**Hand-over note: visit to a space suit laboratory**

The lab wants a humanoid robot test rig: a life-size figure that goes inside a pressure suit, bends it, and records angle and torque at each joint that it drives. Test subjects tire and can't repeat a movement exactly. The lab's technicians will build one rig and look after it themselves. It is a premium instrument, and good data matter more than cost.

**Fit.** The suits set the joint centres: shoulders 312 mm apart and 475 mm above the hips, hips 164 mm apart, shoulder to elbow 275, hip to knee 393, knee to ankle 457. Inside, a thigh is 130 mm across and an upper arm 105. The neck is the only way in for services. Each suit has its own closing plate, with twelve M4 holes on a 164 mm circle, a 172 mm recess and a 156 mm bore.

**Work.** Data from one arm and one leg are enough. The other limbs must keep a pose set by hand in the pressurised suit. Torques in N m, anywhere in the travel:
- Shoulder flexion and abduction 45.2 each, arm rotation 28.3, elbow 39.6, wrist rotation 15.
- Hip flexion 147, hip abduction 226, thigh rotation 56.5, knee 84.8.
- Ankle rotation 56.5, flexion 79.1, inversion 56.5.

Speed is 120 deg/s. Shoulder flexion and elbow must reach 100 degrees; shoulder abduction, hip flexion and knee 90.

**Loads.** A suit with its backpack weighs 46.4 kg, and the rig carries it at up to 30 kPa. Of that, 3 kg acts at the hand and 5 kg at the sole.

**Room.** The rig rolls along a 1.1 m aisle under a 2.5 m ceiling. Without a suit it should stay under 120 kg. Technicians must be able to dress it without taking a limb off.

**On site.** The lab has oil at 206 bar, 9 V DC, and a cabinet of twelve control channels with 10 mA outputs. We may use them or not.

# The design

**What the suit asks of each joint**

1. **The hip sets the power density.** Hip abduction needs 226 N m at 120 deg/s, which is 226 × 2.094 = 473 W, next to a thigh that must fit a 130 mm sleeve. Weight takes its share too. With the arm level, 3 kg at 0.46 m costs the shoulder 14 N m; with the leg level, 5 kg at 0.9 m costs the hip 44 N m.

2. **Oil drives the joints.** A geared electric motor for 226 N m is about 140 mm across, wider than the sleeve. At 206 bar a 30 mm bore pushes 707 mm² × 20.6 MPa = 14.6 kN from a body 40 mm wide. The lab already has the oil.

3. **Only the right limbs are driven.** They have twelve axes, one for each control channel. Driving the left as well would double valves, hoses and channels for data that nobody needs. The left limbs use many of the same links, with friction joints in place of actuators. Two more friction joints form the waist.

**Cylinders for hinges, vanes for twists**

4. **Every driven hinge but shoulder abduction gets a cylinder on a short crank.** A vane for hip abduction would need 226 / 20.6 = 11 cm³/rad. At a 42 mm bore and a 24 mm hub that is a chamber 74 mm long, and 108 mm with its end walls, before any sensor or output. The crank's lever shrinks toward the ends of travel, so I check it there, with the weaker pull of the rod side (12.2 kN large, 4.2 kN small):

| Joint | Pull × shortest lever | Needed, N m |
|---|---|---|
| Shoulder flexion | 4.2 kN × 11.1 mm = 47 | 45.2 |
| Elbow | 4.2 × 10.9 = 46 | 39.6 |
| Hip flexion | 12.2 × 14.9 = 182 | 147 |
| Hip abduction | 12.2 × 24.3 = 296 | 226 |
| Knee | 12.2 × 15.1 = 184 | 84.8 |
| Ankle flexion, two cylinders | 8.4 × 19.8 = 166 | 79.1 |

5. **The ankle shares two small cylinders.** Side by side in the lower shank, they pitch the foot together and roll it against each other. A separate roll cylinder would have to lie across the ankle. Spherical bearings at both ends allow the tilt.

6. **Twists and shoulder abduction get a single vane.** A twist's vane lies on the limb's own axis; the one for abduction lies across the shoulder, where its 45.2 N m alone needs no larger size. The arm size gives (19² − 9.5²)/2 × 20 mm = 2.7 cm³/rad, or 56 N m; the leg size gives 3.6 cm³/rad, or 73 N m. Seal friction comes off both. Rotor and abutment are ground to their own chamber's measured length, less 0.02 to 0.04 mm, because the gap at their ends is the leak path.

**Measuring torque and nothing else**

7. **Each rod's eye is its load cell.** A window leaves two columns. On the large eye they carry 14.6 kN on 7 × 12 mm, which is 173 MPa: a clear signal, and under a quarter of the 750 MPa at which quenched and tempered 42CrMo4 yields. The rod's M8 thread is the weaker section: its preload of 15 kN on 36.6 mm² makes 410 MPa. Fatigue there and at the window's edges is still to be worked out.

8. **Each vane drives a four-spoked torque cell through a sliding square.** Limb weight and bending would spoil the reading. A hardened ring between two needle thrust cages takes them straight into the housing. Every driven joint also has a hollow-shaft potentiometer.

**Holding the figure up without touching the suit**

9. **It hangs by its head.** Standing on its feet would load the leg under test, and a post to the back would pierce the suit. A bolt through two head lugs uses the one opening there is. A winch and a rope set the pitch, from an eye at mid-back on the bare robot and from a lug at the neck when a suit is on.

10. **The crane is welded S235 tube.** Robot (35 kg budgeted) and suit weigh 81 kg, or 800 N. At the boom's foot that is 800 N × 0.79 m = 630 N m on a 50 × 50 × 3 tube (about 8 cm³), so about 80 MPa, a third of S235's yield of 235. The weld at that foot has yet to be calculated. The front axles stand 152 mm ahead of the head bolt, so the load stays inside the wheelbase.

**Getting into the suit**

11. **All services part at the head.** Two oil couplings and a 48-way connector sit in a plate 154 mm across, which passes the 156 mm bore. Below it, a 172 mm plug takes the suit's closing plate.

12. **The right arm folds at the shoulder.** Its top section swings up to 90 degrees once a hex key pushes back a sprung bolt. A ramp lets it latch by itself inside the suit.

13. **The rope takes over while dressing.** It goes over a second sheave on the jib to a lug above the suit's closure. The head bolt can then be drawn and the robot lowered to the floor.

**Making one of each**

- Crane: sawn tube and laser-cut plate, MAG welded and painted. A bolted mast foot sets the mast for welding.
- Chest plates and pelvis: 6061-T6, milled.
- Limb links, cylinder bodies and vane housings: 7075-T6, milled or turned. Inside corners are rounded for the cutter.
- Rotors, hinge pins and bearing rings: 16MnCr5, turned, case-hardened and ground where they run.
- Glands, abutments and thrust rings: phosphor bronze.
- Shells: PA12, printed with 2.5 mm walls in halves that screw to the frames. Moulds would never pay at one set.
- Bought: servo valves, potentiometers, gauges, round seals, bearings, winch, wheels and castors.

**Hoses and wires**

- Main hoses are 10 mm outside and run to manifolds in chest, hip and thigh. Branches of 4 mm go from valve to valve.
- Hose ends in the limbs plug in and are held by a staple, since no spanner fits inside a limb.
- One signal trunk per driven limb has a keyed plug at each valve. Two boards in the chest amplify the gauges.

**Order of assembly and service**

1. Weld and paint the crane; fit wheels, struts and winch.
2. Build cylinders and vanes on a clean bench.
3. Close the chest round the shoulder shaft, add neck and head, and hang it.
4. Add waist and pelvis. Build the legs, then the arms, on a bench; plug in each limb's hoses, close its shells and join it to the body.
5. Close the sleeves and covers at the shoulders, then flush and bleed.

For service, the shells come off and the staples pull out. A vane's rotor and abutment stay with their own housing.

**Check against the brief**

- Joint centres: met as drawn at the flexion axes, 312, 475, 164, 275, 393 and 457 mm. Hip abduction turns 58 mm lower and ankle inversion 22 mm lower; the lab must say whether its suits allow that. Neck interface: met as drawn, twelve M4 threads on 164 mm and a 171.9 mm plug for the 172 mm recess. Angle and torque: all twelve driven joints have both sensors; their accuracy is to be tested.
- Thigh 130 mm: met as drawn, 110 × 118. Upper arm 105 mm: met as drawn, about 95 across the corners, over the valve in the armpit. Both must be checked again with the longer vanes, larger valves and friction discs named below: the vane for abduction lies across the arm, where only some 10 mm are left.
- Torques: met on paper, before weight, for all but two, which are to be tested. Shoulder flexion has only 3% in hand at the ends of travel, and seal friction may take all of it. Ankle inversion is estimated at 130 N m at its worst.
- Travel: met. Shoulder flexion 115, shoulder abduction 105, elbow 112, hip flexion 100, knee 105 degrees.
- 120 deg/s: to be tested. The hip needs 2.7 l/min from a 4 l/min valve, but that runs at 14 m/s in a 2 mm hose bore, and the larger flexion cylinder will need more. Another such hose feeds hip abduction and every valve below it; on cranks of 28 and 27 mm, abduction and knee alone take 2.5 + 2.4 = 4.9 l/min. Full speed and full torque together are doubtful. From hip to knee, hoses and valves must be larger, to be worked out.
- Suit weight: met at the boom's tube, 80 of 235 MPa; the weld at its foot is to be calculated, neck and head are to be tested. Hand and sole loads: missed in part, the rest to be tested. The joints lift them with the limb level, but at the top of the travel, and for shoulder abduction already with the arm level, they cut into the torque that is left for the suit: abduction keeps at most 56 − 14 = 42 N m of its 45.2. With the thigh level, the knee at 90 degrees and the thigh turned by 49, the sole's 5 kg hang 0.51 × sin 49° = 0.39 m off the axis of thigh rotation, which keeps at most 73 − 19 = 54 N m of its 56.5. Both vanes need longer chambers and the flexion cylinders of shoulder and hip a larger bore, sized with friction and the limbs' own weight; all these joints grow. Sealing at 30 kPa: to be tested.
- Posed limbs: missed in part, if the suit pulls as hard as on the driven side. By estimate the knee (150 N m) holds, and so do the arm's two twists. On two light disc springs each would hold only 13. Arm rotation therefore has the shoulder's stiff spring washer, which holds 54 against the suit's 28.3 and 6 for the weight at the hand. The wrist has a third disc, which holds 19 against 15; more would be too stiff to turn by the glove. The shoulder (54) and hip flexion (180) hold too, but not with the weight of a level limb on top, and the elbow (40) has nothing in hand. Hip abduction (150), the ankle's two hinges (40) and the leg twists (14) would slip. All but the knee and the arm twists need stacks of friction discs, sized for suit and limb together, and will be harder to pose by hand. Arm rotation already takes 54 / 0.19 = 284 N at the wrist with the elbow bent; hip abduction takes over 226 / 0.85 = 266 N at the foot in a slack suit, and up to twice that where a pressurised one pulls back. That is work for two people, and posing is to be tested. For arm rotation one of them must hold the elbow, or 284 N × 0.275 m = 78 N m would turn the shoulder first.
- Aisle 1.1 m: met, 940 mm with both castors swung outward. Ceiling 2.5 m: met, 2,265 mm.
- Mass under 120 kg: budget 95 kg, to be weighed.
- Dressing with all limbs on: to be tested.
- Cost: not costed.

Three more weak spots remain, and all stay open. There are no brakes, so the driven limbs sag when the pressure goes. A fence must keep people out of their reach, its gate locked until the limbs hang and the oil is dumped. There is no relief valve on the robot, so the supply must dump the oil at a stop. The crane needs its own relief valve, and a dump valve that opens when its current fails. The vanes also leak by design, up to an estimated 1 l/min each, which at 20.6 MPa is 343 W of heat inside the suit. Three of them draw on the arm's one 2 mm hose. Their ends need a closer gap or a better seal, and the arm's hoses, with the valves that they run through, must be sized for the joints' own flow and what still leaks. The lab must also say what flow its pump gives.

**Not yet in the model that follows**

- Holds up release: fence, relief and dump valves, drives of shoulder, hip and thigh rotation, hoses and servo valves from hip to knee, end gaps of the vanes, hoses and servo valves of the arm, friction discs of the posed limbs.

design.py (build123d, millimetres) builds the pieces and their assembly, and ends with product, the parts list, where each made piece names the folder of its shop programs. Part 1 of 6:

FILE: design.py
"""Robotic space suit tester on its floor crane. The right limbs (-x) are hydraulic, the left ones are posed by hand."""
import math
from bisect import bisect
from contextlib import contextmanager, nullcontext
from functools import cache
from itertools import accumulate
from types import SimpleNamespace as Sizes

from build123d import *


# ---- Skeleton. Each link has its origin on its own axis, z up along the limb, front toward -y.
SHOULDER_Z, SHOULDER_X = 1570, 156
UPPER_ARM = 275
WAIST_Y, WAIST_PITCH_Z, WAIST_ROLL_Z = 40, 1345, 1245
HIP_Z, HIP_X, HIP_DROP = 1095, 82, 58  # the abduction axis lies under the flexion axis
THIGH, SHANK, ANKLE_DROP = 335, 457, 22
HEAD_AT, HEAD_LEAN = (0, -58, 1703), 18
RANGE = {"torso pitch": (-8, 10), "shoulder flexion": (-20, 115), "latch hinge": (0, 90), "shoulder abduction": (0, 105), "arm rotation": (-113, 70), "elbow": (0, 112),
         "wrist": (-90, 90), "waist pitch": (-15, 15), "waist roll": (-10, 10), "hip flexion": (-20, 100), "hip abduction": (-5, 35),
         "thigh rotation": (-49, 45), "knee": (0, 105), "ankle rotation": (-47, 55), "ankle flexion": (-30, 30), "ankle inversion": (-20, 20)}
POSED_TWIST = (-55, 55)  # both swivels of the left leg
POSE = {"right": {"shoulder abduction": 7, "hip abduction": 0.5, "ankle flexion": 18},
        "left": {"shoulder flexion": 5, "hip abduction": 2.5, "ankle flexion": 18}}

# ---- Threads and fits
PITCH = {2.5: 0.45, 3: 0.5, 4: 0.7, 5: 0.8, 6: 1, 8: 1.25, 10: 1.5, 12: 1.75, 16: 2}
CLEARANCE = {2.5: 2.9, 3: 3.4, 4: 4.5, 5: 5.5, 6: 6.6, 8: 9, 10: 11, 12: 13, 16: 17}
HEAD_D, KEY = {3: 5.5, 4: 7, 5: 8.5, 6: 10, 8: 13, 10: 16}, {2.5: 1.5, 3: 2.5, 4: 3, 5: 4, 6: 5, 8: 6, 10: 8}  # ISO 4762
HEXAGON = {8: (13, 5.3, 6.8, 9.2), 10: (16, 6.4, 8.4, 11.4), 12: (18, 7.5, 10.8, 14.4), 16: (24, 10, 14.8, 19.6)}  # flats, ISO 4017 head, ISO 7040 thread and height
BALL_SEAT = 0.009  # the middle of m5, for the ball of a spherical bearing
LEAD_IN, RUNNING, ROD_PLAY, SLIP, PRESS, UNDERSIZE, FIT = 0.4, 0.05, 0.04, 0.01, 0.03, 0.02, "H7"
CUP_PRESS = 0.04  # the seat of a drawn cup in light alloy is R7
CORD, GROOVE_DEEP, GROOVE_WIDE = 1.5, 1.2, 2.1  # O-rings, squeezed by a fifth
SLIPPER = Sizes(t=1.25, wide=2.1, deep=2.45, groove=2.2)  # the moving seals: a hard slipper ring on an O-ring, in a groove to ISO 7425
SEAL_CONE = 30  # degrees: the lead-in of a bore that a seal enters
BLEND = 5.2  # inside corners of the links

# ---- Block cylinders, 206 bar: base pin along x at the origin, rod toward +z, valve on +y
LARGE_CYLINDER = Sizes(name="Large", parts="Large", bore=30, rod=12, stroke=56, closed=132, wide=40, pad=22, gallery=18, start=11.5, bottom=17, gland=15, flange=3, seal=(20, 5),
                       retainer=(22, 2), pin=10, eye=12, gap=16, cell=30, cell_r=10, cell_t=12, shank=13, window=6, gauge=16.5, stud=8, stud_l=10, flats=10)
SMALL_CYLINDER = Sizes(name="Small", parts="Small", bore=18, rod=8, stroke=42, closed=131, wide=24, pad=15, gallery=11.5, start=14, bottom=18, gland=20, flange=2, seal=(14, 4),
                       retainer=(15, 1.5), pin=8, eye=16, gap=0, cell=27, cell_r=10.5, cell_t=8, shank=10, window=4, gauge=15.5, stud=5, stud_l=6.5, flats=7)  # gauge: its middle, from the rod eye's pin
SHOULDER_CYLINDER = Sizes(**vars(SMALL_CYLINDER) | dict(name="Shoulder", stroke=56, closed=132.5, wide=40, start=11.5, bottom=16, eye=12, gap=16))  # the small bore, gland and eye, in a wide block
CYLINDERS = (LARGE_CYLINDER, SMALL_CYLINDER, SHOULDER_CYLINDER)
LUG_R, GLAND_THREAD_L, GLAND_PITCH, WINDOW_AT = 11, 8, 1, 13.5
GALLERY_DRILLS = (35, 2.3)  # the gallery's first depth, and the size that goes on
GALLERY_PLUG = Sizes(d=3, long=3, seat=3.2, boss=(7, 1.5))  # it stands on a step, and its pin is driven in to spread it into the wall
PISTON, ROD_FLATS = Sizes(long=10, seal=4.1, guide=7.5, guide_wide=2.5, guide_t=1.55), (2, 6.5)  # from the piston's bottom; from the rod's shoulder
CYLINDER_COVER = Sizes(wide=36, t=2, z=(22, 96), screws=(28, 30))
BALL_D, BALL_W, BALL_RING_W, BALL_LIP = 13, 8, 5, 14.6  # spherical plain bearing GE8, ISO 12240-1; the ball pin lets it tilt 23 degrees, and past 15 it bears on less than its full ring
BALL_PIN_END, SAFETY_WASHER = 1, (20, 4.3, 1.25)
for c in CYLINDERS:
    c.end = c.bottom + PISTON.long + c.stroke + c.gland
    c.seat, c.seat_l = c.bore + 0.5, c.gland + 3  # the gland's seat is wider than the bore and runs on past the port, which the piston's seal so never touches
    c.thread = c.bore + 2
    c.gland_groove = c.end - GLAND_THREAD_L - 3.7
    c.seal_heel = c.end - c.gland + c.retainer[1] + c.seal[1] + 1

# ---- Vane actuators and friction swivels: mounting face on z = 0, output toward +z, valve on +x
ARM_VANE = Sizes(name="Arm", bore=38, hub=19, root=4.2, shaft=15, seat=21, chamber=20, flange=4, square=46, corner=28.2, pad=25, screw=4, screws=33, screw_l=40, grip=32.2, thrust=22,
                 wall=7, nose=25, cage=42, washer=1, race=3, nut=4, ring=48, drive=12, travel=(-122, 106),
                 cell=45, cell_t=6.5, cell_screws=(17, 32), spoke=(4.7, 1.2), boss=7.6, pilot=(22, 4), spindle_t=8, stop_r=12, lining=(39, 31))
LEG_VANE = Sizes(name="Leg", bore=42, hub=24, root=5.2, shaft=20, seat=26, chamber=24, flange=5, square=52, corner=31.7, pad=27, screw=5, screws=37, screw_l=50, grip=40.5, thrust=27,
                 wall=11.5, nose=35, cage=52, washer=3.5, race=4, nut=5, ring=58.5, drive=16, travel=(-60, 60),
                 cell=55, cell_t=8, cell_screws=(20, 38), spoke=(4.3, 1.2), boss=9, pilot=(27, 4), spindle_t=10, stop_r=14.5, lining=(43, 36))  # spoke: its width at the hub and at the rim
VANE_SPIGOT, VANE_WALL, VANE_BOSS, VANE_T, VANE_BACK_OFF, NEEDLE_L = 5.5, 17, 38, 8, 1, 12
THRUST_T, END_PLAY = 1.2, 0.03  # rotor and abutment are ground to the measured length of their own chamber, less 0.02 to 0.04; about 1 l/min at most slips round the hub's ends
VANE_SEAL = Sizes(t=2, high=2.1, groove=3.1, deep=1.8, corner=1.05)  # nitrile of 90 Shore A; squeezed by a seventh, it fills 75 to 82% of its groove
ABUTMENT = Sizes(stop=122, pin=4, pins=9.6, reach=4, port_gap=0.6)  # stop: how far a plain vane would turn each way; reach: of the dowels into cap and floor
# The output bearing: a ring runs between two needle thrust cages on the housing's nose. It takes the limb's bending and weight past the torque cell, straight into the housing.
CAGE_T, FINE_PITCH, RUN_OUT, RACE_RELIEF, SPANNER_PIN = 2, 1, 1.5, 0.7, 3
DRIVE_PLAY, DRIVE_CORNER = 0.03, 1.8  # the cell slides on the rotor's square, which so passes no bending to the spokes
CELL_RIM, CELL_RELIEF, CELL_FILLET = 0.5, 0.6, 1.3  # the windows end this far outside the screws' circle
CELL_LEAD = Sizes(angle=-28, wide=2.8, deep=1.5)  # the notch in which the gauges' lead is cemented
CUP, CUP_POCKET = 19, 14  # the end of a link that takes an actuator's boss and potentiometer
SWIVEL_THREAD, SWIVEL_SINK, SWIVEL_POCKET, SWIVEL_TIP, SWIVEL_STOP = 10, 5, 26, -13, 5
KEYED_WASHER = Sizes(od=25, t=3, d=15, flats=12)
SPRING_DISC = Sizes(name="Disc spring", count=2, od=20, bore=10.2, t=1.1, rise=0.15)  # DIN 2093 A 20, which rises 0.45 when free; two give 2.8 kN, and a leg's twist swivel holds 14 N m
WRIST_SPRING = Sizes(**vars(SPRING_DISC) | dict(count=3))  # at 4.2 kN the left wrist holds 19 N m, and can still be turned by hand
HEAVY_SPRING = Sizes(name="Hip spring washer", count=1, od=23, bore=10.5, t=2.5, rise=0.3)  # DIN 6796 for M10, which rises 0.7 when free; at 12 kN each axis of the left shoulder holds 54 N m, and so does the left arm's rotation
for v in (ARM_VANE, LEG_VANE):
    v.end_play, v.vane_r = END_PLAY, v.bore / 2 - 0.03
    v.floor = v.flange + VANE_SPIGOT + v.chamber
    v.shelf = v.floor + v.wall
    v.needles = v.floor + VANE_WALL - NEEDLE_L
    v.races = (v.shelf + v.washer + CAGE_T, v.shelf + v.washer + CAGE_T + v.race)
    v.front = v.races[1] + CAGE_T + v.nut
    v.face = v.front + 0.5 + v.cell_t
    v.tip = v.face + v.pilot[1] - 0.3
    v.back = v.flange + VANE_SPIGOT - VANE_WALL
    v.swivel_front = v.face - v.spindle_t - 1
    v.window = (v.pilot[0] / 2 + 0.3, math.ceil(math.hypot(*v.cell_screws) / 2 + CELL_RIM))
backward = lambda name: (-RANGE[name][1], -RANGE[name][0])
SWIVELS = {"Shoulder flexion": (ARM_VANE, *backward("shoulder flexion")), "Shoulder abduction": (ARM_VANE, *backward("shoulder abduction")),
           "Arm twist": (ARM_VANE, *backward("arm rotation"), True), "Leg twist": (LEG_VANE, *POSED_TWIST)}  # size, the ends of the stop groove, and whether a shell is screwed to it
CRADLE_SCREW_Z = 33

# ---- Hinges: a knuckle between two cheeks. Clamped by a class 12.9 screw, at a friction of 0.2, a waist hinge holds 320 N m, a large one 150 and a small one 40
LARGE_HINGE = Sizes(name="Large", pin=15, seat=21, knuckle=27.9, gap=30, wide=54, hub=18, stop=5, stop_r=14.25, stop_l=16, slot=12.3, screw=8, screw_l=20, rim=(27, 3.5), floor=3.4, shim=28, lining=36,
                    tab=28, lock=(4, 8, 10))
SMALL_HINGE = Sizes(name="Small", pin=8, seat=12, knuckle=17.9, gap=20, wide=36, hub=13, stop=4, stop_r=9.5, stop_l=12, slot=8.2, screw=5, screw_l=16, rim=(15, 2), floor=2.4, shim=21, lining=25,
                    tab=0, lock=(3, 8, 6.5))  # lock: the set screw, its length, and its place along the pin
WAIST_HINGE = Sizes(**vars(LARGE_HINGE) | dict(name="Waist", pin=18, seat=24, hub=25, stop_r=20, screw=10, screw_l=25, rim=(32, 6), floor=4.5, lining=50))
PIN_FLAT = 0.5
STOP_DEEP = 3.4
HINGES = {  # size, axis, the way in which the fork's link runs, whether the fork is the part that moves
    "elbow": (SMALL_HINGE, (-1, 0, 0), (0, 0, 1), False), "knee": (LARGE_HINGE, (1, 0, 0), (0, 0, -1), True),
    "hip flexion": (LARGE_HINGE, (-1, 0, 0), (0, 1, 0), False), "hip abduction": (LARGE_HINGE, (0, 1, 0), (0, 0, -1), True),
    "ankle flexion": (SMALL_HINGE, (1, 0, 0), (0, 0, 1), False), "ankle inversion": (SMALL_HINGE, (0, -1, 0), (0, 0, -1), True),
    "waist pitch": (WAIST_HINGE, (1, 0, 0), (0, 0, 1), False), "waist roll": (WAIST_HINGE, (0, 1, 0), (0, 0, -1), True)}
LOCKS = {"elbow": (0, -1, 0), "knee": (0, 1, 0), "hip flexion": (0, 0, 1), "hip abduction": (-1, 0, 0), "ankle flexion": (0, -1, 0), "ankle inversion": (1, 0, 0)}  # the knuckle's side that has the set screw
CRANK = {"shoulder flexion": (29, 86), "elbow": (22, 90), "hip flexion": (30, 85), "hip abduction": (28, 90), "knee": (27, 88)}  # radius, angle from the base pin in mid range

# ---- Servo valve, potentiometer and strain gauge
VALVE = Sizes(wide=22, long=32, high=14, cap=(14, 4), seat=9.5, ports=((-7, -8), (7, 8)), screws=((7, -8), (-7, 8)), port=2.5, hoses=(5, 5), sideways=(30, 26))
VALVE_END = Sizes(ferrule=5.5, long=8, elbow=5, reach=9, knob=2.5)
# Every hose end plugs into its port by hand. An O-ring on its nose seals, and a staple through the port's wall lies in the groove of its collar.
# at: the staple's depth in the port; rise: the wall over the port's axis; legs: how far the staple goes past that axis; ledge: of the block, where it stands higher than that wall
BRANCH_STEM = Sizes(name="Branch", d=5, collar=3.2, nose=4, deep=5.6, wire=1.2, at=1.7, rise=4, legs=2.5, ledge=3.5)
MAIN_STEM = Sizes(name="Main", d=10, collar=5.5, nose=8, deep=10.5, wire=2, at=3.2, rise=9.5, legs=5)
ELBOWS = {"shoulder abduction": (143, 143), "elbow": (160, 20)}  # the valves whose supply comes in through elbows, and the ways that these look
CONNECTOR = Sizes(side=4, long=8, x=9.1, y=5)
POT = Sizes(d=20, t=4, shaft=6, flat=0.5, hub=10, tab=16, tab_t=1.5, screw=2.5)
GAUGE, LEAD_SLEEVE = (3, 5, 0.5), Sizes(d=4, bore=2.5, long=4)
MAIN_HOSE, BRANCH_HOSE, OIL_BAR = 10, 4, 206

# ---- Chest, about the middle of the shoulder axis
CHEST_HALF, CHEST_PLATE, CHEST_FRONT, CHEST_NOSE, CHEST_BACK = 48, 8, -24, -42, 125
CHEST_TOP, CHEST_BOTTOM, SHELF = 62, -198, 12
CHEST_INSIDE = CHEST_HALF - CHEST_PLATE
SHELF_SCREWS_Y, BACK_BAR = (-8, 58, 112), Sizes(z=-64, deep=20, high=30, screws=16)
CHEST_CYLINDER = (-18, -11, -160)
POST_SCREWS_Y, FRONT_PLATE_SCREWS_Z = (-15, 3), (-110, 41)
POT_WEB, SHOULDER_CRANK, BEARING_HOUSING = (4, 10), (24.5, 35), (36, 66)  # from the middle; the web to the left, the others to the right
ARM_LINES_SLOT, FORK_LINES_SLOT = Sizes(r=38.5, wide=14, half_angle=56), Sizes(r=38, wide=8, angle=46, half_angle=6)  # curved about the shoulder's axis; angles from the back, upward
CRANK_PIN = Sizes(d=12, neck=10.5)
CHEST_MANIFOLD = (70, -95)
BOARD = Sizes(wide=64, high=84, t=1.6, holes=(56, 76), spacer=6, y=70, z=(0, -128), channels=7, sockets=34, plug=7)
MANIFOLD = Sizes(wide=36, deep=2 * MAIN_STEM.rise, long=26, main=9, screws=5)

# ---- Shoulder; u runs outward from the middle of the body
LATCH_HINGE, LATCH_BOLT, LATCH_HEEL = (92, 30), (91, -20), 11  # (u, z)
SHAFT_SQUARE, KEEPER = (16, 3.4), Sizes(d=20, t=5, screw=6, screw_l=16)
LATCH_FORK = Sizes(start=53, socket=67, base=76, floor=80, half=16, slot=10.2, boss=39, hub=34, hood=12, wing=22, bottom=-31)
LATCH = Sizes(d=10, land=(6.2, 19), collar=(10.8, 1.5), stem=5, stem_l=19, tail=4.5, travel=4.5, ramp=35, plug=12, plug_l=6, spring=(8, 0.7), coils=5.5, free=18)
LINK_WEB, LINK_RING, LINK_BACK = (103.5, 111), (-35, -25), 27
LINK_ARM = Sizes(half=17, posed=14, flare=(116, 135), posed_flare=(125, 140), t=13.7, start=132.7, fillet=4.2)  # it takes the shoulder's flexion as torsion; the driven one is thick, and widens to its neck at the ring
YOKE_TOP, YOKE_PLATE, YOKE_SINK, YOKE_ARM, YOKE_CUP = -30, 7, 2, 15, Sizes(plate=52, d=56, bore=49, rim=-6, start=15, lap=4.5)
COVER = Sizes(half_y=50.5, half_z=46.5, n=2.5, start=52, split=98, mitre=((-60, -62), (34, 62)))
SHOULDER_BALL = Sizes(r=43, half_y=47, slot=(-37, 23), opening=(-44, 148), neck=(-54, 159), notch=(-20, 20, -38))
COVER_SCREW, COLLAR_SCREW = (107.25, 9), (71.5, -6)
COVER_LAP, ARMPIT_SCREWS = Sizes(u=(76, 86, 96), y=-20, past=6), Sizes(x=41, z=(-60, -76), boss=7)  # tapping screws that close the left cover and sleeve
SLEEVE_LAP = Sizes(screws=((41.8, -6), (36.9, -58), (36.7, -80)), y=-5.5, half=4.5, pad=3.6)  # (x, z) of those along the sleeve's outer seam

# ---- Arm, about the elbow
ARM_FLANGE, ELBOW_BASE, FOREARM_CUP = 8, (6, 149), -44
UPPER_ARM_TOP = UPPER_ARM + YOKE_TOP - CUP - ARM_VANE.face
WRIST = Sizes(flange=14, d=14, collar=26, square=20, collar_z=(-170, -152), tip=-187, screw_z=-161)
WRIST_CAP = Sizes(r=30, top=-151, tip=-195)

# ---- Waist and pelvis, about the middle of the hip axis
PELVIS = Sizes(half=55, front=-30, back=66, bottom=-35, top=45, side=12, shelf=10, web=6, ear=72)
SPINE_SCREWS, SPINE_FOOT, WAIST_CHEEK_SCREWS = (48, 36), 8, 18
HIP_BASE, HIP_COLUMN, HIP_FOOT = (-15, 160), Sizes(half=20, front=10, back=37, top=225), Sizes(front=23, back=62, bottom=-20, top=42, grip=30)
HIP_SCREWS, HIP_DOWELS = ((30, 26), (54, 26), (30, -10), (54, -10)), ((42, 24), (42, -2))
HIP_MANIFOLD = (24, 140)
LEFT_HIP = Sizes(flange=6, d=50, screws=27, half=20, top=30, pocket=21)
HIP_PINCH = Sizes(slit=4.5, screw=8, screw_l=30, z=21, sink=8.5)  # at 22 kN a class 12.9 screw closes the block on its spindle, and the left hip holds 180 N m

# ---- Leg
THIGH_BASE, THIGH_FLANGE, THIGH_MANIFOLD_Z = -145, (-170, -160), -112
LEG_FLANGE, LEG_INSIDE = 12.5, 20.25  # the large cylinders lie between the cheeks of thigh and shank
KNEE_TOP = THIGH + THIGH_FLANGE[0] - LEG_VANE.face
KNEE_BASE, SHANK_CUP = (-3, -154), -178
STRUT_TOP = SHANK + SHANK_CUP - CUP - LEG_VANE.face
ANKLE_BASE, ANKLE_ROD, ANKLE_SPREAD, BALL_PIN = (6, 141.5), (31.5, -10), 18.5, Sizes(d=14, neck=9, neck_l=1.8, boss=11, flat=9.5)
HEEL_PIN, STRUT_PIN = Sizes(grip=19, press=0.045), Sizes(grip=25, press=0.06)  # the fits press at 200 and 105 MPa; the peak of inversion rocks their edges by 154 and 89
STRUT_WEB, STRUT_SPAR = (3, 4.6, 7), Sizes(half=(9, 5.8), back=-7, step=86)  # half thicknesses under and over the step, and over the cylinders
SOLE, FOOT_FORK_SCREWS, HEEL = (-55, -45), (15, 28), Sizes(half=17.5, y=(19.5, 42.5), t=10, screws=(24, 11.5))  # the foot's sizes count from the flexion axis
KEEL = Sizes(bottom=-63, half=16, y=(-50, 19), tail=(5.7, 36), sink=5.2)  # under the sole plate, for the moment between heel and fork

# ---- Head, about the middle of the guard's lower rim
NECK = Sizes(d=120, boss=96, bore=54, spigot=60, flange=10, deep=38, screws=104, seal=114, side_screws=(14, -25))
SUIT_PLUG = Sizes(d=172, t=16, screws=164, count=12, cord=3, groove=(2.2, 6.4))
ROPE_LUG = Sizes(t=12, seat=42.4, base=8, eye=(66, 52), r=10, hole=10, screws=18, end=6.5)  # on the back of the feed-through, outside the suit
FEED_THROUGH, BULKHEAD = Sizes(d=86, top=124), Sizes(thread=16, pitch=1.5, over=38, under=40)
HEAD_PLATE = Sizes(t=16, screws=(40, 62), glands=((-13, -13), (-13, 13), (16, -6)))
HEAD_LUG, HEAD_BOLT_Z = Sizes(inner=35, t=12, foot=56, screws=46), 258
SUIT_STAY = Sizes(y=32, z=195, post=(12, 45), long=190, eye=(16, 5), body=(11, 90))  # turnbuckles that hang by the head until a suit is hooked to them
HEAD_BUSH = Sizes(d=26, bore=22, flange=(34, 1.8))
HEAD_GUARD = Sizes(bottom=91, top=74, high=180, screws=(-25, 25, 155, 205), notches=(-55, 35))

# ---- Shells. Rows: z, half width, depth to the front, depth to the back, fullness
WALL, STRIP_T, STRIP_HALF, SEAM, SEAM_SCREWS_X, SHELL_BOSS = 2.5, 4.5, 9, 0.3, 5, 10
SADDLE = Sizes(long=11, jaw=6, play=0.15)
SLEEVE = Sizes(rows=((-99.5, 36.5, 41, 43, 2.4, 0), (-60, 37, 42, 44, 2.4, 0), (-12, 36, 40, 43, 2.4, 0)), screws=(8, -38), bulge=(49, 19, -92, -48))
SHELLS = {  # seam: z of the screw pairs; fix: y, z and half width of the frame at each screw; joint: side of the limb (+1 above its axis), flexing side in y, hinge, range
    # saddles: for each screw, the y of the frame's front and back face and the x of the tips of the jaws that grip them, so that the suit's load does not go through the screw
    "upper arm": Sizes(rows=((-14, 26.5, 26, 34, 2.5, 0), (10, 30, 32, 38, 2.4, 0), (55, 32, 36, 39, 2.4, 0), (108, 32.5, 38, 40, 2.4, 0), (138, 36.5, 41, 43, 2.4, 0), (174.5, 36.5, 41, 43, 2.4, 0)),
                       seam=(166, 152, 98, 80, 64), fix=((6, 60, 18), (6, 120, 18)), joint=(1, -1, SMALL_HINGE, "elbow"), slot=44),
    "forearm": Sizes(rows=((-150, 26, 26, 30, 2.2, 0), (-135, 30, 30, 40, 2.4, 0), (-105, 31.5, 32, 47, 2.6, 0), (-60, 32, 32, 47, 2.6, 0), (2, 31, 30, 39, 2.5, 0)),
                     seam=(-62, -80, -98, -116), fix=((2, -33, 8.95), (0, FOREARM_CUP - CUP - CRADLE_SCREW_Z, 23)), saddles=((-13, 13, 4), None), cradle=13, joint=(-1, -1, SMALL_HINGE, "elbow"), floor=16),
    "thigh": Sizes(rows=((-201.5, 52, 55, 57, 2.1, 0), (-196, 52.2, 55.2, 57.2, 2.1, 0), (-178, 55, 58, 60, 2.1, 0), (-20, 55, 58, 60, 2.1, 0)),
                   seam=range(-34, -180, -23), fix=((23.6, -38, 16), (0, -165, 26)), saddles=((None, 27, 10), (-27, 27, 13))),
    "knee": Sizes(rows=((-21, 36.5, 36, 40, 2.6, 0), (6, 39.5, 43, 46, 2.5, 0), (34, 46.5, 50, 52, 2.2, 0), (66, 50, 54, 55, 2.1, 0), (132.5, 51.5, 54.5, 56.5, 2.1, 0)),
                  seam=(122, 100, 78, 56, 30), fix=((0, 46, 13.95), (0, 68, 13.95)), saddles=((-18, 18, 9), (-18, 18, 9)), joint=(1, 1, LARGE_HINGE, "knee")),
    "shank": Sizes(rows=((-240, 42, 43.5, 50, 2.4, 0), (-227, 43, 44.5, 50.5, 2.4, 0), (-100, 45, 48, 54, 2.4, 0), (-32, 49, 51, 52, 2.4, 0), (2, 42, 43, 46, 2.4, 0)),
                   seam=range(-76, -230, -28), fix=((0, -60, 27), (0, -189, 27)), saddles=((-18, 18, 21), (-26, 26, 13)), joint=(-1, 1, LARGE_HINGE, "knee")),
    "ankle": Sizes(rows=((33, 36.2, 35, 49, 3.2, 0), (56, 38.3, 37, 49, 3.2, 0), (140, 39, 41, 48.5, 2.7, 0), (216, 40.5, 42.5, 48, 2.4, 0)),
                   seam=(206, 183, 161, 121, 93, 63), fix=((-6, 38.5, 18), (0, 182, 26))),
    "foot": Sizes(rows=((-67, 35, 52, 158, 2.6, -112), (-60, 39, 60, 166, 2.6, -112), (-48, 39, 62, 160, 2.7, -104), (-36, 36.5, 68, 128, 2.8, -72), (-24, 34.5, 66, 86, 2.8, -30), (-11, 34.5, 53, 60, 3.1, -4), (0, 35, 42, 55, 3.2, 0)),
                  seam=(-8, -15, -22), fix=((-55, -50, 20), (12, -50, 20)), ledge=(16.5, -60, 19, 6), floor=0, way=(0, -0.4, 0.9), strip_end=-94),
}

# ---- Crane, in the product's frame
LEG = Sizes(x=380, wide=40, high=80, wall=3, bottom=110, front=-190, back=955, bolt_y=565)
TUBE_R = 4
DECK = Sizes(front=605, t=5)
CROSS_TUBE = Sizes(d=114.3, wall=3.6, y=650)
MAST = Sizes(y=680, wide=60, wall=3, top=1625)
BOOM = Sizes(wide=50, wall=3, foot=1527, slope=54, top=2230, nose=-180)
STRUT = Sizes(d=48.3, wall=2.6, foot=336, top=(66, 1450), end=24, holes=range(880, 1160, 30), brace=330)
BRACE = Sizes(d=25, wall=2, foot=(372, 915), end=16)
LUG = Sizes(wide=50, t=8, hole=36, bolt=10)
WHEEL = Sizes(d=180, wide=32, hub=39, bore=20, y=-290, axle=12, cheek=5)
CASTOR = Sizes(y=870, wheel=75, tread=25, high=100, plate=(67, 77, 2.5), holes=(51.5, 61.5), trail=30, hub=32, pad=10)
WINCH = Sizes(x=66, z=915, base=(88, 122), holes=(56, 102), drum=51, crank=(105, 8), arm=95, plate=10, teeth=(14, 42))
PILLAR = Sizes(d=20, long=70)  # they stand the winch off, so that its crank's grip clears the strut by 80
STAY = Sizes(x=48, d=20, wall=2, tab=(612, 650, 20))  # the tab's lower and upper end, and its reach
MAST_FOOT = Sizes(half=50, long=75, bolts=(76, 44))
SHEAVE = Sizes(d=70, wide=16, root=60, bolt=12, along=160, on_jib=115)
HANGER = Sizes(wide=40, t=8, bolt=16)
DECK_TOP = LEG.bottom + LEG.high + DECK.t
STAY_L = WINCH.z - DECK_TOP - 20

ADD, CUT, KEEP = Mode.ADD, Mode.SUBTRACT, Mode.INTERSECT
X, Y, Z = Vector(1, 0, 0), Vector(0, 1, 0), Vector(0, 0, 1)


# ======== Sketches and features that the pieces share
def frame(at, z, x=None):
    return Plane(origin=at, x_dir=x, z_dir=z).location


def spots(way, *points):
    """Places for holes or screws on a face that looks along way."""
    return [frame(p, way) for p in points]


def grid(dx, dy, z=0):
    return [(i * dx / 2, j * dy / 2, z) for i in (-1, 1) for j in (-1, 1)]


def polar(r, angle):
    return r * math.cos(math.radians(angle)), r * math.sin(math.radians(angle))


def joined(arcs):
    """The face inside a ring of arcs (start, middle, end) and the lines between them; a sharp corner has no middle."""
    edges = []
    for (a, m, b), (following, _, _) in zip(arcs, arcs[1:] + arcs[:1]):
        if m is not None:
            edges.append(Edge.make_three_point_arc(a, m, b))
        if (following - b).length > 1e-6:
            edges.append(Edge.make_line(b, following))
    return Face(Wire(edges))


def outline(*corners):
    """A polygon of corners (u, v), or (u, v, radius) where it is rounded."""
    points, arcs = [Vector(c[0], c[1]) for c in corners], []
    for k, (p, corner) in enumerate(zip(points, corners)):
        r = corner[2] if len(corner) > 2 else 0
        a, b = (points[k - 1] - p).normalized(), (points[(k + 1) % len(points)] - p).normalized()
        half = math.radians(a.get_angle(b)) / 2
        arcs.append((p + a * (r / math.tan(half)), p + (a + b).normalized() * (r / math.sin(half) - r), p + b * (r / math.tan(half))) if r else (p, None, p))
    return joined(arcs)


def belt(*circles):
    """The outline that a belt takes, anticlockwise, round circles (u, v, radius); radius 0 is a corner."""
    def heading(a, b):
        return math.atan2(b[1] - a[1], b[0] - a[0]) - math.asin((b[2] - a[2]) / math.dist(a[:2], b[:2]))

    arcs = []
    for k, (u, v, r) in enumerate(circles):
        start = heading(circles[k - 1], circles[k])
        turn = (heading(circles[k], circles[(k + 1) % len(circles)]) - start) % math.tau
        a, m, b = (Vector(u + r * math.sin(t), v - r * math.cos(t)) for t in (start, start + turn / 2, start + turn))
        arcs.append((a, m if r else None, b))
    return joined(arcs)


def rect(u0, u1, v0, v1, r=0):
    return outline((u0, v0, r), (u1, v0, r), (u1, v1, r), (u0, v1, r))


def square(side, r=0):
    return rect(-side / 2, side / 2, -side / 2, side / 2, r)


def disc(d, u=0, v=0):
    return Face(Wire.make_circle(d / 2, Plane((u, v, 0))))


def hexagon(flats):
    return outline(*(polar(flats / math.sqrt(3), a) for a in range(0, 360, 60)))


def blend(r, first, *others):
    """The union of sketches, with the inside corners rounded for the cutter."""
    face = first.fuse(*others).clean().face()
    inside = lambda corner: sum(face.is_inside(Vector(corner) + Vector(*polar(0.05, a))) for a in range(3, 360, 10)) > 19
    return face.fillet_2d(r, [corner for corner in face.vertices() if inside(corner)])


def mirror_pair(*corners):
    """An outline that is the same left and right, from the corners of its right half."""
    return outline(*corners, *((-c[0], *c[1:]) for c in reversed(corners)))


def bridge(half, lo, hi, r):
    """A tie between two cheeks, blended into both."""
    return mirror_pair((half, lo, r), (half, lo - 2 * r), (half + 1, lo - 2 * r), (half + 1, hi + 2 * r), (half, hi + 2 * r), (half, hi, r))


def slab(axis, lo, hi, face, mode=ADD):
    """Extrudes a sketch from lo to hi along x (sketch in y, z), y (in x, z) or z (in x, y)."""
    plane = {"x": Plane.YZ.offset(lo), "y": Plane.XZ.offset(-hi), "z": Plane.XY.offset(lo)}[axis]
    extrude(plane * face, amount=hi - lo, dir=plane.z_dir, mode=mode)


def turned(profile, mode=ADD):
    """Revolves a profile of corners (radius, z) about z."""
    revolve(Plane.XZ * outline(*profile), Axis.Z, mode=mode)


def bore(places, *steps, lead=0.0, far=0.0):
    """Stepped holes down from each place. A step is (diameter, depth), with FIT or a thread's pitch as a third size."""
    corners, top = [(0, 0)], 0
    for d, depth, *_ in steps:
        corners += [(d / 2, -top), (d / 2, -depth)]
        top = depth
    if lead:
        corners[1:2] = [(corners[1][0] + lead, 0), (corners[1][0], -lead)]
    if far:
        corners[-1:] = [(corners[-1][0], far - top), (corners[-1][0] + far, -top)]
    cutter = Solid.revolve(Plane.XZ * outline(*corners, (0, -top)), 360, Axis.Z)
    add([place * cutter for place in places], mode=CUT)


def thread(m, depth, pitch=None):
    """The steps of a blind thread, with room for the tap's lead and for its chips."""
    pitch = pitch or PITCH[m]
    depth += 1.5 * pitch - 0.5
    return (m, depth, pitch), (round(m - pitch + 0.001, 2), depth + 1.6 * pitch)


def tapped(places, m, depth):
    bore(places, *thread(m, depth))


def tapped_through(places, m, depth):
    bore(places, (m, depth, PITCH[m]))


def reamed(places, d, depth, lead=LEAD_IN):
    bore(places, (d, depth, FIT), lead=lead)


def pin_holes(places, d, depth, lead=LEAD_IN):
    """For a dowel that is pressed in: cut with an undersize reamer."""
    reamed(places, d - UNDERSIZE, depth, lead)


def dowel_holes(places, d, depth, under=0.0):
    bore(places, (d - under, depth, FIT), (d - 0.1, depth + 0.6))


def clearance(places, m, depth, sink=0):
    bore(places, *([(HEAD_D[m] + 0.6, sink)] if sink else []), (CLEARANCE[m], depth))


def countersunk(places, m, depth):
    bore(places, (CLEARANCE[m], depth), lead=(2.24 * m - CLEARANCE[m]) / 2)  # ISO 10642


def seal_cone(places, wide, narrow, depth):
    """Leads a seal from a bore that ends at this depth into a narrower one."""
    drop = (wide - narrow) / 2 / math.tan(math.radians(SEAL_CONE))
    cutter = Solid.revolve(Plane.XZ * outline((0, -depth), (wide / 2, -depth), (narrow / 2, -depth - drop), (0, -depth - drop)), 360, Axis.Z)
    add([place * cutter for place in places], mode=CUT)


def square_hole(side, corner, lo, hi):
    """Broached through a bore on z."""
    slab("z", lo, hi, square(side, corner), CUT)


def curved_slot(r, half, lo, hi):
    at = lambda radius, angle, along=0: Vector(*polar(radius, angle)) + Vector(*polar(along, angle + 90))
    mid = (lo + hi) / 2
    return joined([(at(r + half, lo), at(r + half, mid), at(r + half, hi)), (at(r + half, hi), at(r, hi, half), at(r - half, hi)),
                   (at(r - half, hi), at(r - half, mid), at(r - half, lo)), (at(r - half, lo), at(r, lo, -half), at(r + half, lo))])


def stop_groove(place, pin, r, lo, hi):
    """The curved groove in the face at place, whose ends stop a pin at lo and at hi degrees."""
    extrude(place * curved_slot(r, pin / 2 + 0.15, lo, hi), amount=STOP_DEEP, dir=-Plane(place).z_dir, mode=CUT)


def stub_flat(lo, hi):
    """The flat by which a shaft's stub turns its potentiometer."""
    slab("z", lo, hi, rect(-POT.shaft, POT.shaft, -POT.shaft, POT.flat - POT.shaft / 2), CUT)


def ring(outer, inner, z0, z1):
    with BuildPart() as part:
        turned([(inner / 2, z0), (outer / 2, z0), (outer / 2, z1), (inner / 2, z1)])
    return part.part


def solid_of(profile):
    with BuildPart() as part:
        turned(profile)
    return part.part


FLIP = Rot(180, 0, 0)


# ======== Bought parts
def shank(m, length):
    return [(0, -length), (0.4 * m, -length), (m / 2, 0.1 * m - length)]


def make_cap_screw(m, length):
    with BuildPart() as part:
        turned([*shank(m, length), (m / 2, 0), (HEAD_D[m] / 2, 0), (HEAD_D[m] / 2, 0.9 * m), (HEAD_D[m] / 2 - 0.1 * m, m), (0, m)])
        slab("z", 0.45 * m, m, hexagon(KEY[m]), CUT)
    return part.part


def make_countersunk_screw(m, length):
    with BuildPart() as part:
        turned([*shank(m, length), (m / 2, -0.62 * m), (1.12 * m, 0), (0, 0)])
        slab("z", -0.44 * m, 0, hexagon(0.62 * m), CUT)
    return part.part


def make_button_screw(m, length):
    with BuildPart() as part:
        turned([*shank(m, length), (m / 2, 0), (0.945 * m, 0), (0.945 * m, 0.1 * m), (0.8 * m, 0.3 * m), (0.42 * m, 0.55 * m), (0, 0.55 * m)])
        slab("z", 0.2 * m, m, hexagon(0.62 * m), CUT)
    return part.part


def make_tapping_screw():
    with BuildPart() as part:
        turned([(0, -6.5), (0.2, -6.5), (1.1, -4.74), (1.1, 0), (2.1, 0), (2.1, 1.05), (1.4, 1.83), (0, 1.83)])
        for recess in (rect(-1.1, 1.1, -0.25, 0.25), rect(-0.25, 0.25, -1.1, 1.1)):
            slab("z", 0.85, 2, recess, CUT)
    return part.part


def make_set_screw(m, length):
    with BuildPart() as part:
        turned([*shank(m, length), (m / 2, 0), (0, 0)])
        slab("z", -0.4 * length, 0, hexagon(m / 2), CUT)
    return part.part


def make_bolt(m, length):
    flats, head, _, _ = HEXAGON[m]
    with BuildPart() as part:
        slab("z", 0, head, hexagon(flats))
        turned([(0, 0), (flats, 0), (flats, head / 3), (flats / 2, head), (0, head)], KEEP)
        turned([*shank(m, length), (m / 2, 0), (0, 0)])
    return part.part


def make_lock_nut(m):
    flats, _, threaded, high = HEXAGON[m]
    with BuildPart() as part:
        slab("z", 0, threaded, hexagon(flats))
        turned([(0, threaded), (0.47 * flats, threaded), (0.4 * flats, high), (0, high)])
        slab("z", 0, high, disc(m), CUT)
    return part.part


def make_dowel(d, length):
    return solid_of([(0, 0), (0.4 * d, 0), (d / 2, 0.1 * d), (d / 2, length - 0.1 * d), (0.4 * d, length), (0, length)])


def make_o_ring(inside, cord=CORD):
    with BuildPart() as part:
        Torus((inside + cord) / 2, cord / 2)
    return part.part


def make_needle_bearing(d, seat, length):
    r, cup = (d + 0.02) / 2, seat / 2  # the needles' inscribed circle, once the cup is pressed in
    return solid_of([(r, 0), (cup - 0.6, 0), (cup, 0.6), (cup, length - 0.6), (cup - 0.6, length), (r, length)])


def make_slipper(inside):
    return ring(inside + 2 * SLIPPER.t, inside, -SLIPPER.wide / 2, SLIPPER.wide / 2)


def make_guide_ring(c):
    """Cut from strip, and laid round the piston."""
    half = PISTON.guide_wide / 2 - 0.05
    with BuildPart() as part:
        slab("z", -half, half, (disc(c.bore - 0.01) - disc(c.bore - 2 * PISTON.guide_t) - rect(0, c.bore, -0.5, 0.5)).face())
    return part.part


def make_ball_ring():
    with BuildPart() as part:
        add(ring(SMALL_CYLINDER.eye, BALL_W, -BALL_RING_W / 2, BALL_RING_W / 2))
        Sphere(BALL_D / 2 + 0.03, mode=CUT)
    return part.part


def make_ball():
    with BuildPart() as part:
        add(ring(BALL_D + 1, SMALL_CYLINDER.pin, -BALL_W / 2, BALL_W / 2))
        Sphere(BALL_D / 2, mode=KEEP)
    return part.part


def make_rod_seal(c):
    """A U-cup with its heel on z = 0; the lips stand proud of rod and groove."""
    r, out, high = c.rod / 2, c.seal[0] / 2, c.seal[1]
    middle = (r + out) / 2
    return solid_of([(r + 0.1, 0), (out - 0.1, 0), (out, 0.5 * high), (out + 0.35, 0.85 * high), (out - 0.4, high), (middle + 0.6, high), (middle, 0.55 * high),
                     (middle - 0.6, high), (r + 0.4, high), (r - 0.35, 0.85 * high), (r, 0.5 * high)])


def make_disc_spring(s):
    return solid_of([(s.bore / 2, s.rise), (s.od / 2, 0), (s.od / 2, s.t), (s.bore / 2, s.t + s.rise)])


def valve_ports(sideways=False):
    """The mouths of a valve's hose ports: pressure and return come in at one end and go on at the other."""
    across, z = VALVE.hoses
    if sideways:
        return [[frame((end * VALVE.sideways[0] / 2, k * across, z), X * end, Y * end) for k in (-1, 1)] for end in (-1, 1)]
    return [[frame((k * across, end * VALVE.long / 2, z), Y * end, X) for k in (-1, 1)] for end in (-1, 1)]


def staple_place(mouth, s):
    """On a port's axis, in a block whose top looks along z."""
    return frame((mouth * Pos(0, 0, -s.at)).position, Z, Plane(mouth).z_dir)


def staple_ports(mouths, s, *beyond):
    """beyond: the steps of the drilling that goes on from the port's floor."""
    bore([staple_place(mouth, s) * Pos(0, side * s.d / 2, s.rise) for mouth in mouths for side in (-1, 1)], (s.wire + 0.1, s.rise + s.legs + 0.5))
    bore(mouths, (s.d, s.collar + 0.1), (s.nose, s.deep + 0.1, FIT), *beyond)
    seal_cone(mouths, s.d, s.nose, s.collar + 0.1)


def stem(s):
    """The corners of a plug-in end, from its tip up to the port's mouth."""
    r, nose = s.d / 2 - RUNNING, s.nose / 2
    return [(0, -s.deep), (nose - 0.3, -s.deep), (nose, 0.3 - s.deep), (nose, -s.collar), (r, -s.collar), *groove(r, -s.at, (s.d - s.wire) / 2, s.wire + 0.05), (r, 0)]


def make_staple(s):
    """About the port's axis. Its legs spring onto the groove's root, and its bow stands clear for a pick."""
    half, top = s.d / 2, s.rise + 1.25 * s.wire
    with BuildPart() as part:
        with BuildLine(Plane.YZ) as path:
            FilletPolyline((-half, -s.legs), (-half, top), (half, top), (half, -s.legs), radius=1.25 * s.wire)
        sweep(Pos(0, -half, -s.legs) * disc(s.wire), path.line)
    return part.part


def make_gallery_plug():
    r, long = (GALLERY_PLUG.d + CUP_PRESS) / 2, GALLERY_PLUG.long
    return solid_of([(0, 0), (r, 0), (r, long), (r / 2, long), (r / 2, long - 0.3), (0, long - 0.3)])


def make_servo_valve(sideways=False):
    s, (wide, long) = BRANCH_STEM, VALVE.sideways if sideways else (VALVE.wide, VALVE.long)
    with BuildPart() as part:
        slab("z", 0, VALVE.high, rect(-wide / 2, wide / 2, -long / 2, long / 2, 1))
        turned([(0, VALVE.high), (VALVE.cap[0] / 2, VALVE.high), (VALVE.cap[0] / 2, VALVE.high + VALVE.cap[1], 1.5), (0, VALVE.high + VALVE.cap[1])])  # torque motor
        slab("z", VALVE.hoses[1] + s.rise, VALVE.high, square(2 * long) - (rect(s.ledge - wide / 2, wide / 2 - s.ledge, -wide / 2, wide / 2) if sideways else square(long - 2 * s.ledge)), CUT)
        staple_ports([mouth for pair in valve_ports(sideways) for mouth in pair], s)
        clearance([Pos(x, y, VALVE.high + 4) for x, y in VALVE.screws], 3, VALVE.high + 4, sink=VALVE.high + 4 - VALVE.seat)
        bore([Pos(x, y) * FLIP for x, y in VALVE.ports], (5.4, 0.8), (VALVE.port, 1.8))
    return part.part


def make_valve_fitting(kind):
    """About the port's mouth. The hose of a straight end leaves along z, that of an elbow along x."""
    f, r = VALVE_END, VALVE_END.ferrule / 2
    body, top = {"straight": (r, f.long), "elbow": (r + 0.2, f.elbow + r + 0.2), "plug": (r, f.knob)}[kind]
    with BuildPart() as part:
        turned([*stem(BRANCH_STEM), (body, 0), (body, top), (0, top)])
        if kind == "straight":
            slab("z", -BRANCH_STEM.deep, top, disc(BRANCH_HOSE / 2), CUT)
        if kind == "elbow":
            slab("x", 0, f.reach, disc(f.ferrule, 0, f.elbow))
            slab("z", -BRANCH_STEM.deep, f.elbow + 1.2, disc(BRANCH_HOSE / 2 + 0.2), CUT)
            slab("x", 0, f.reach, disc(BRANCH_HOSE / 2, 0, f.elbow), CUT)
    return part.part


def make_connector(plug):
    """The two halves meet on z = 0; a bevel on the plug's nose keys them."""
    half, nose = CONNECTOR.side / 2, outline((-1.4, -1.4), (1.4, -1.4), (1.4, 0.6), (0.6, 1.4), (-1.4, 1.4))
    with BuildPart() as part:
        slab("z", *((0, CONNECTOR.long) if plug else (-CONNECTOR.long, 0)), rect(-half, half, -half, half, 0.4))
        slab("z", -3, 0, nose, ADD if plug else CUT)
    return part.part


def make_potentiometer_case():
    with BuildPart() as part:
        slab("z", 0, POT.t, disc(POT.d))
        slab("z", 0, POT.tab_t, belt((0, 0, 5), (POT.tab, 0, 2.8)))
        bore([Pos(0, 0, POT.t)], (POT.hub + 0.1, POT.t))
        bore([Pos(POT.tab, 0, POT.tab_t)], (2.7, POT.tab_t))
    return part.part


def make_potentiometer_rotor():
    with BuildPart() as part:
        slab("z", 0, POT.t - 0.3, disc(POT.hub))
        slab("z", 0, POT.t, (disc(POT.shaft - CUP_PRESS) & rect(-POT.d, POT.d, POT.flat - POT.shaft / 2, POT.d)).face(), CUT)
    return part.part


def make_strain_gauge():
    with BuildPart() as part:
        slab("z", 0, GAUGE[2], rect(-GAUGE[0] / 2, GAUGE[0] / 2, -GAUGE[1] / 2, GAUGE[1] / 2))
    return part.part


def make_thrust_cage(v):
    return ring(v.cage - 0.2, v.nose + 0.1, 0, CAGE_T)


def make_race_washer(v):
    return ring(v.cage, v.nose + 0.1, 0, v.washer)


def make_hose_end(s, hose):
    """A straight swaged end; the hose leaves at z = 2 x hose + 2. The main hose's end, 12 across, passes through the head plate's thread."""
    r, shoulder, top = hose / 2 + 1, max(hose + 2, s.d + 1) / 2, 2 * hose + 2
    with BuildPart() as part:
        turned([*stem(s), (shoulder, 0), (shoulder, 2), (r, 3), (r, top), (0, top)])
        slab("z", -s.deep, top, disc(hose / 2), CUT)
    return part.part


def make_bulkhead(line):
    """A bulkhead half in the head plate, with the outer half coupled to it and the swaged end or backshell of a line on each side."""
    b, r = BULKHEAD, line / 2 + 1
    with BuildPart() as part:
        slab("z", 0, 5, hexagon(19))
        turned([(0, -b.under), (r, -b.under), (r, 4 - HEAD_PLATE.t), (b.thread / 2, 5 - HEAD_PLATE.t), (b.thread / 2, 7), (10, 7), (10, 20), (7.5, 22), (r, 22), (r, b.over), (0, b.over)])
        if line == MAIN_HOSE:
            slab("z", -b.under, b.over, disc(line / 2), CUT)
    return part.part


def make_eye_bolt():
    with BuildPart() as part:
        turned([*shank(8, 13), (4, 0), (10, 0), (10, 2.7), (2.2, 6), (0, 6)])
        with Locations(Location((0, 0, 18), (90, 0, 0))):
            Torus(14, 4)
    return part.part


# ======== Cylinders
def cylinder_pad(c):
    """The valve's face: one port opens straight into the cap end, the other into a gallery to the rod end."""
    return frame((0, c.pad, c.bottom + 1.5 + VALVE.ports[1][1]), Y, -X)


def gallery_plugs(c):
    x = -VALVE.ports[1][0]
    return [frame((x, c.gallery, c.end), Z), frame((x, c.pad + GALLERY_PLUG.boss[1], c.end - c.gland - 1.5), Y)]


def cover_plate_screws(z=0):
    """On the front of the shoulder's cylinder."""
    (wide, step), middle = CYLINDER_COVER.screws, sum(CYLINDER_COVER.z) / 2
    return spots(-Y, *((side * wide / 2, -SHOULDER_CYLINDER.wide / 2 - z, middle + row * step) for side in (-1, 1) for row in (-1, 0, 1)))


def make_cylinder_body(c):
    half, pad, mouth = c.wide / 2, cylinder_pad(c), [Pos(0, 0, c.end)]
    ears = [(-half, -c.gap / 2), (c.gap / 2, half)] if c.gap else [(-c.cell_t / 2, c.cell_t / 2)]
    to_bore = c.pad - math.sqrt((c.bore / 2) ** 2 - (VALVE.ports[1][0] + 1.5) ** 2) + 0.3
    core, core_l = c.thread - GLAND_PITCH, GLAND_THREAD_L + 1.6 * GLAND_PITCH
    plug, (along, across) = GALLERY_PLUG, gallery_plugs(c)
    with BuildPart() as part:
        back = 2 if c.gap else half - 0.01
        slab("z", c.start, c.end, outline((-half, -half, back), (half, -half, back), (half, c.pad, 1), (-half, c.pad, 1)))
        slab("y", c.pad, across.position.Y, disc(plug.boss[0], across.position.X, across.position.Z))
        for lo, hi in ears:
            slab("x", lo, hi, belt((0, 0, LUG_R), (LUG_R, c.start, 0), (-LUG_R, c.start, 0)))
        (reamed if c.gap else pin_holes)(spots(X, (ears[-1][1], 0, 0)), c.eye, 2 * ears[-1][1])  # M7 for a spherical bearing
        bore(mouth, (c.thread, GLAND_THREAD_L, GLAND_PITCH), (core, core_l), (c.seat, c.seat_l, FIT), (c.bore, c.end - c.bottom, FIT))
        seal_cone(mouth, core, c.seat, core_l)
        seal_cone(mouth, c.seat, c.bore, c.seat_l)
        tapped([pad * Pos(p) for p in VALVE.screws], 3, 5)
        cap_port, rod_port = (pad * Pos(p) for p in VALVE.ports)
        bore([cap_port], (VALVE.port, to_bore))
        bore([rod_port], (VALVE.port, c.pad - c.gallery))
        bore([along], (plug.d, plug.seat))
        bore([along * Pos(0, 0, -plug.seat)], (VALVE.port, GALLERY_DRILLS[0]), (GALLERY_DRILLS[1], c.end - plug.seat - rod_port.position.Z + 1.3))
        bore([across], (plug.d, plug.seat), (VALVE.port, plug.boss[1] + to_bore))
        if c is SHOULDER_CYLINDER:
            tapped(cover_plate_screws(), 3, 4.6)
    return part.part


def make_cylinder_cover():
    face, half = -SHOULDER_CYLINDER.wide / 2, CYLINDER_COVER.wide / 2
    with BuildPart() as part:
        slab("y", face - CYLINDER_COVER.t, face, rect(-half, half, *CYLINDER_COVER.z, 2))
        clearance(cover_plate_screws(CYLINDER_COVER.t), 3, CYLINDER_COVER.t)
    return part.part


def groove(r, z, root=None, wide=GROOVE_WIDE):
    """The corners of a seal's groove in an outside diameter, going up."""
    root = root or r - GROOVE_DEEP
    return [(r, z - wide / 2), (root, z - wide / 2), (root, z + wide / 2), (r, z + wide / 2)]


def stud(m, z, length):
    """The corners of a thread that stands on a shoulder at z, with its rounded relief, DIN 76."""
    root, relief, corner = m / 2 - 0.65 * PITCH[m], 2 * PITCH[m], round(0.45 * PITCH[m], 1)
    return [(root, z, corner), (root, z + relief, corner), (m / 2, z + relief), (m / 2, z + length - 0.6), (m / 2 - 0.6, z + length), (0, z + length)]


def make_piston_rod(c):
    """As it stands in the closed cylinder. Held by its flats, it is screwed into its eye with a preload over the cylinder's pull: 15 kN on the large rod, 5.5 on the small."""
    r, rod, shoulder, top = (c.bore - 0.15) / 2, (c.rod - ROD_PLAY) / 2, c.closed - c.cell, c.bottom + PISTON.long
    with BuildPart() as part:
        turned([(0, c.bottom), (r - 1.5, c.bottom), (r, c.bottom + 1.5), *groove(r, c.bottom + PISTON.seal, c.bore / 2 - SLIPPER.deep, SLIPPER.groove),
                *groove(r, c.bottom + PISTON.guide, c.bore / 2 - PISTON.guide_t, PISTON.guide_wide), (r, top - LEAD_IN), (r - LEAD_IN, top),
                (rod, top), (rod, shoulder - 1.2), (rod - 0.4, shoulder), *stud(c.stud, shoulder, c.stud_l)])
        for side in (-1, 1):
            slab("y", -c.rod, c.rod, rect(*sorted((side * c.flats / 2, side * c.rod)), shoulder - ROD_FLATS[1], shoulder - ROD_FLATS[0]), CUT)
    return part.part


def make_gland(c):
    r, start, threaded, top = (c.seat - RUNNING) / 2, c.end - c.gland, c.end - GLAND_THREAD_L, c.end + c.flange
    with BuildPart() as part:
        turned([(c.retainer[0] / 2 + 0.2, start), (r - LEAD_IN, start), (r, start + LEAD_IN), *groove(r, c.gland_groove), (r, threaded + 0.2), (c.thread / 2, threaded + 1.2), (c.thread / 2, c.end - 1.5),
                (r + 0.2, c.end - 1.5), (r + 0.2, c.end), (r + 2.3, c.end), (r + 2.3, top - LEAD_IN), (r + 1.9, top), (c.rod / 2, top), (c.rod / 2, c.seal_heel), (c.seal[0] / 2, c.seal_heel),
                (c.seal[0] / 2, start + c.retainer[1]), (c.retainer[0] / 2, start + c.retainer[1]), (c.retainer[0] / 2, start + 0.2)])
        bore([Pos(side * 0.4 * c.bore, 0, top) for side in (-1, 1)], (2.5, 2.5))  # for a pin spanner
    return part.part

def make_seal_retainer(c):
    """Pressed into the gland, it closes the rod seal's groove; the oil passes inside it."""
    r, t, inside = (c.retainer[0] + 2 * PRESS) / 2, c.retainer[1], c.rod / 2 + 0.6
    return solid_of([(inside, 0), (r, 0), (r, t - 0.3), (r - 0.3, t), (inside, t)])


def make_load_cell(c):
    """The rod's eye, about its pin; the window makes two thin columns, with a gauge on each. In the small eye a lip on -x seats the spherical bearing.
    The gauges are bonded within 0.2 of their place, where the eye's flexing doesn't bend the columns, so that push and pull read alike."""
    with BuildPart() as part:
        slab("x", -c.cell_t / 2, c.cell_t / 2, blend(3.2, disc(2 * c.cell_r), rect(-c.shank / 2, c.shank / 2, -c.cell, 0)))
        if c.gap:
            reamed(spots(X, (c.cell_t / 2, 0, 0)), c.eye, c.cell_t)
        else:
            bore(spots(X, (c.cell_t / 2, 0, 0)), (c.eye - UNDERSIZE, (c.cell_t + BALL_RING_W) / 2, FIT), (BALL_LIP, c.cell_t), lead=LEAD_IN)  # M7
        bore(spots(X, (c.cell_t / 2, 0, -WINDOW_AT)), (c.window, c.cell_t))
        tap, (core, deep) = thread(c.stud, c.stud_l + 0.3)
        bore(spots(-Z, (0, 0, -c.cell)), tap, (core, deep + 1.3 * bool(c.gap)))  # the large eye's drill runs into the window
    return part.part


# ======== Vane actuators, and the swivels that stand in for them on the left
def vane_outline(v, pad=0):
    half = v.square / 2
    return (rect(-half, pad or half, -half, half) & disc(2 * v.corner)).face()


def mounting_screws(v, z):
    return [Pos(p) for p in grid(v.screws, v.screws, z)]


def vane_pad(v):
    return frame((v.pad, 0, v.floor - v.chamber / 2), X, Y)


def abutment_pins(v, z):
    return [Pos((v.bore + v.hub) / 4 - 0.5, side * ABUTMENT.pins / 2, z) for side in (-1, 1)]


def vane_ends(v):
    return v.floor - v.chamber + v.end_play / 2, v.floor - v.end_play / 2


def vane_seal_groove(v, edge, past=0):
    """Along the sealing edge at x = edge, and from there across both ends toward +x."""
    s, lo, hi = VANE_SEAL, v.floor - v.chamber, v.floor
    slab("z", lo - 1, hi + 1, rect(edge - 1, edge + s.deep, -s.groove / 2, s.groove / 2), CUT)
    for end in (lo, hi):
        slab("x", edge - 1, edge + (v.bore - v.hub) / 2 + past, rect(-s.groove / 2, s.groove / 2, end - s.deep, end + s.deep, s.corner), CUT)


def make_vane_seal(v):
    """A U that seals the edge and both ends of vane or abutment. Drawn flat as cut, about the middle of the edge that it seals against."""
    s, leg = VANE_SEAL, (v.bore - v.hub) / 2
    proud, inside = s.high - s.deep, v.chamber / 2 - s.deep
    with BuildPart() as part:
        slab("z", 0, s.t, (rect(-proud, leg, -inside - s.high, inside + s.high) - rect(s.deep, 2 * leg, -inside, inside)).face())
    return part.part


def shaft_seal_seat(v, place):
    """In the chamber's end wall: the thrust ring, which closes the seal's groove, and the groove."""
    return [(v.thrust, place + THRUST_T, FIT), (v.shaft + 2 * SLIPPER.deep, place + THRUST_T + SLIPPER.groove, FIT), (v.shaft + 0.15, place + VANE_WALL)]


def cradle_screws(v):
    """Where the forearm's shell is screwed to the wrist's housing."""
    return [frame((0, side * v.square / 2, CRADLE_SCREW_Z), Y * side) for side in (-1, 1)]
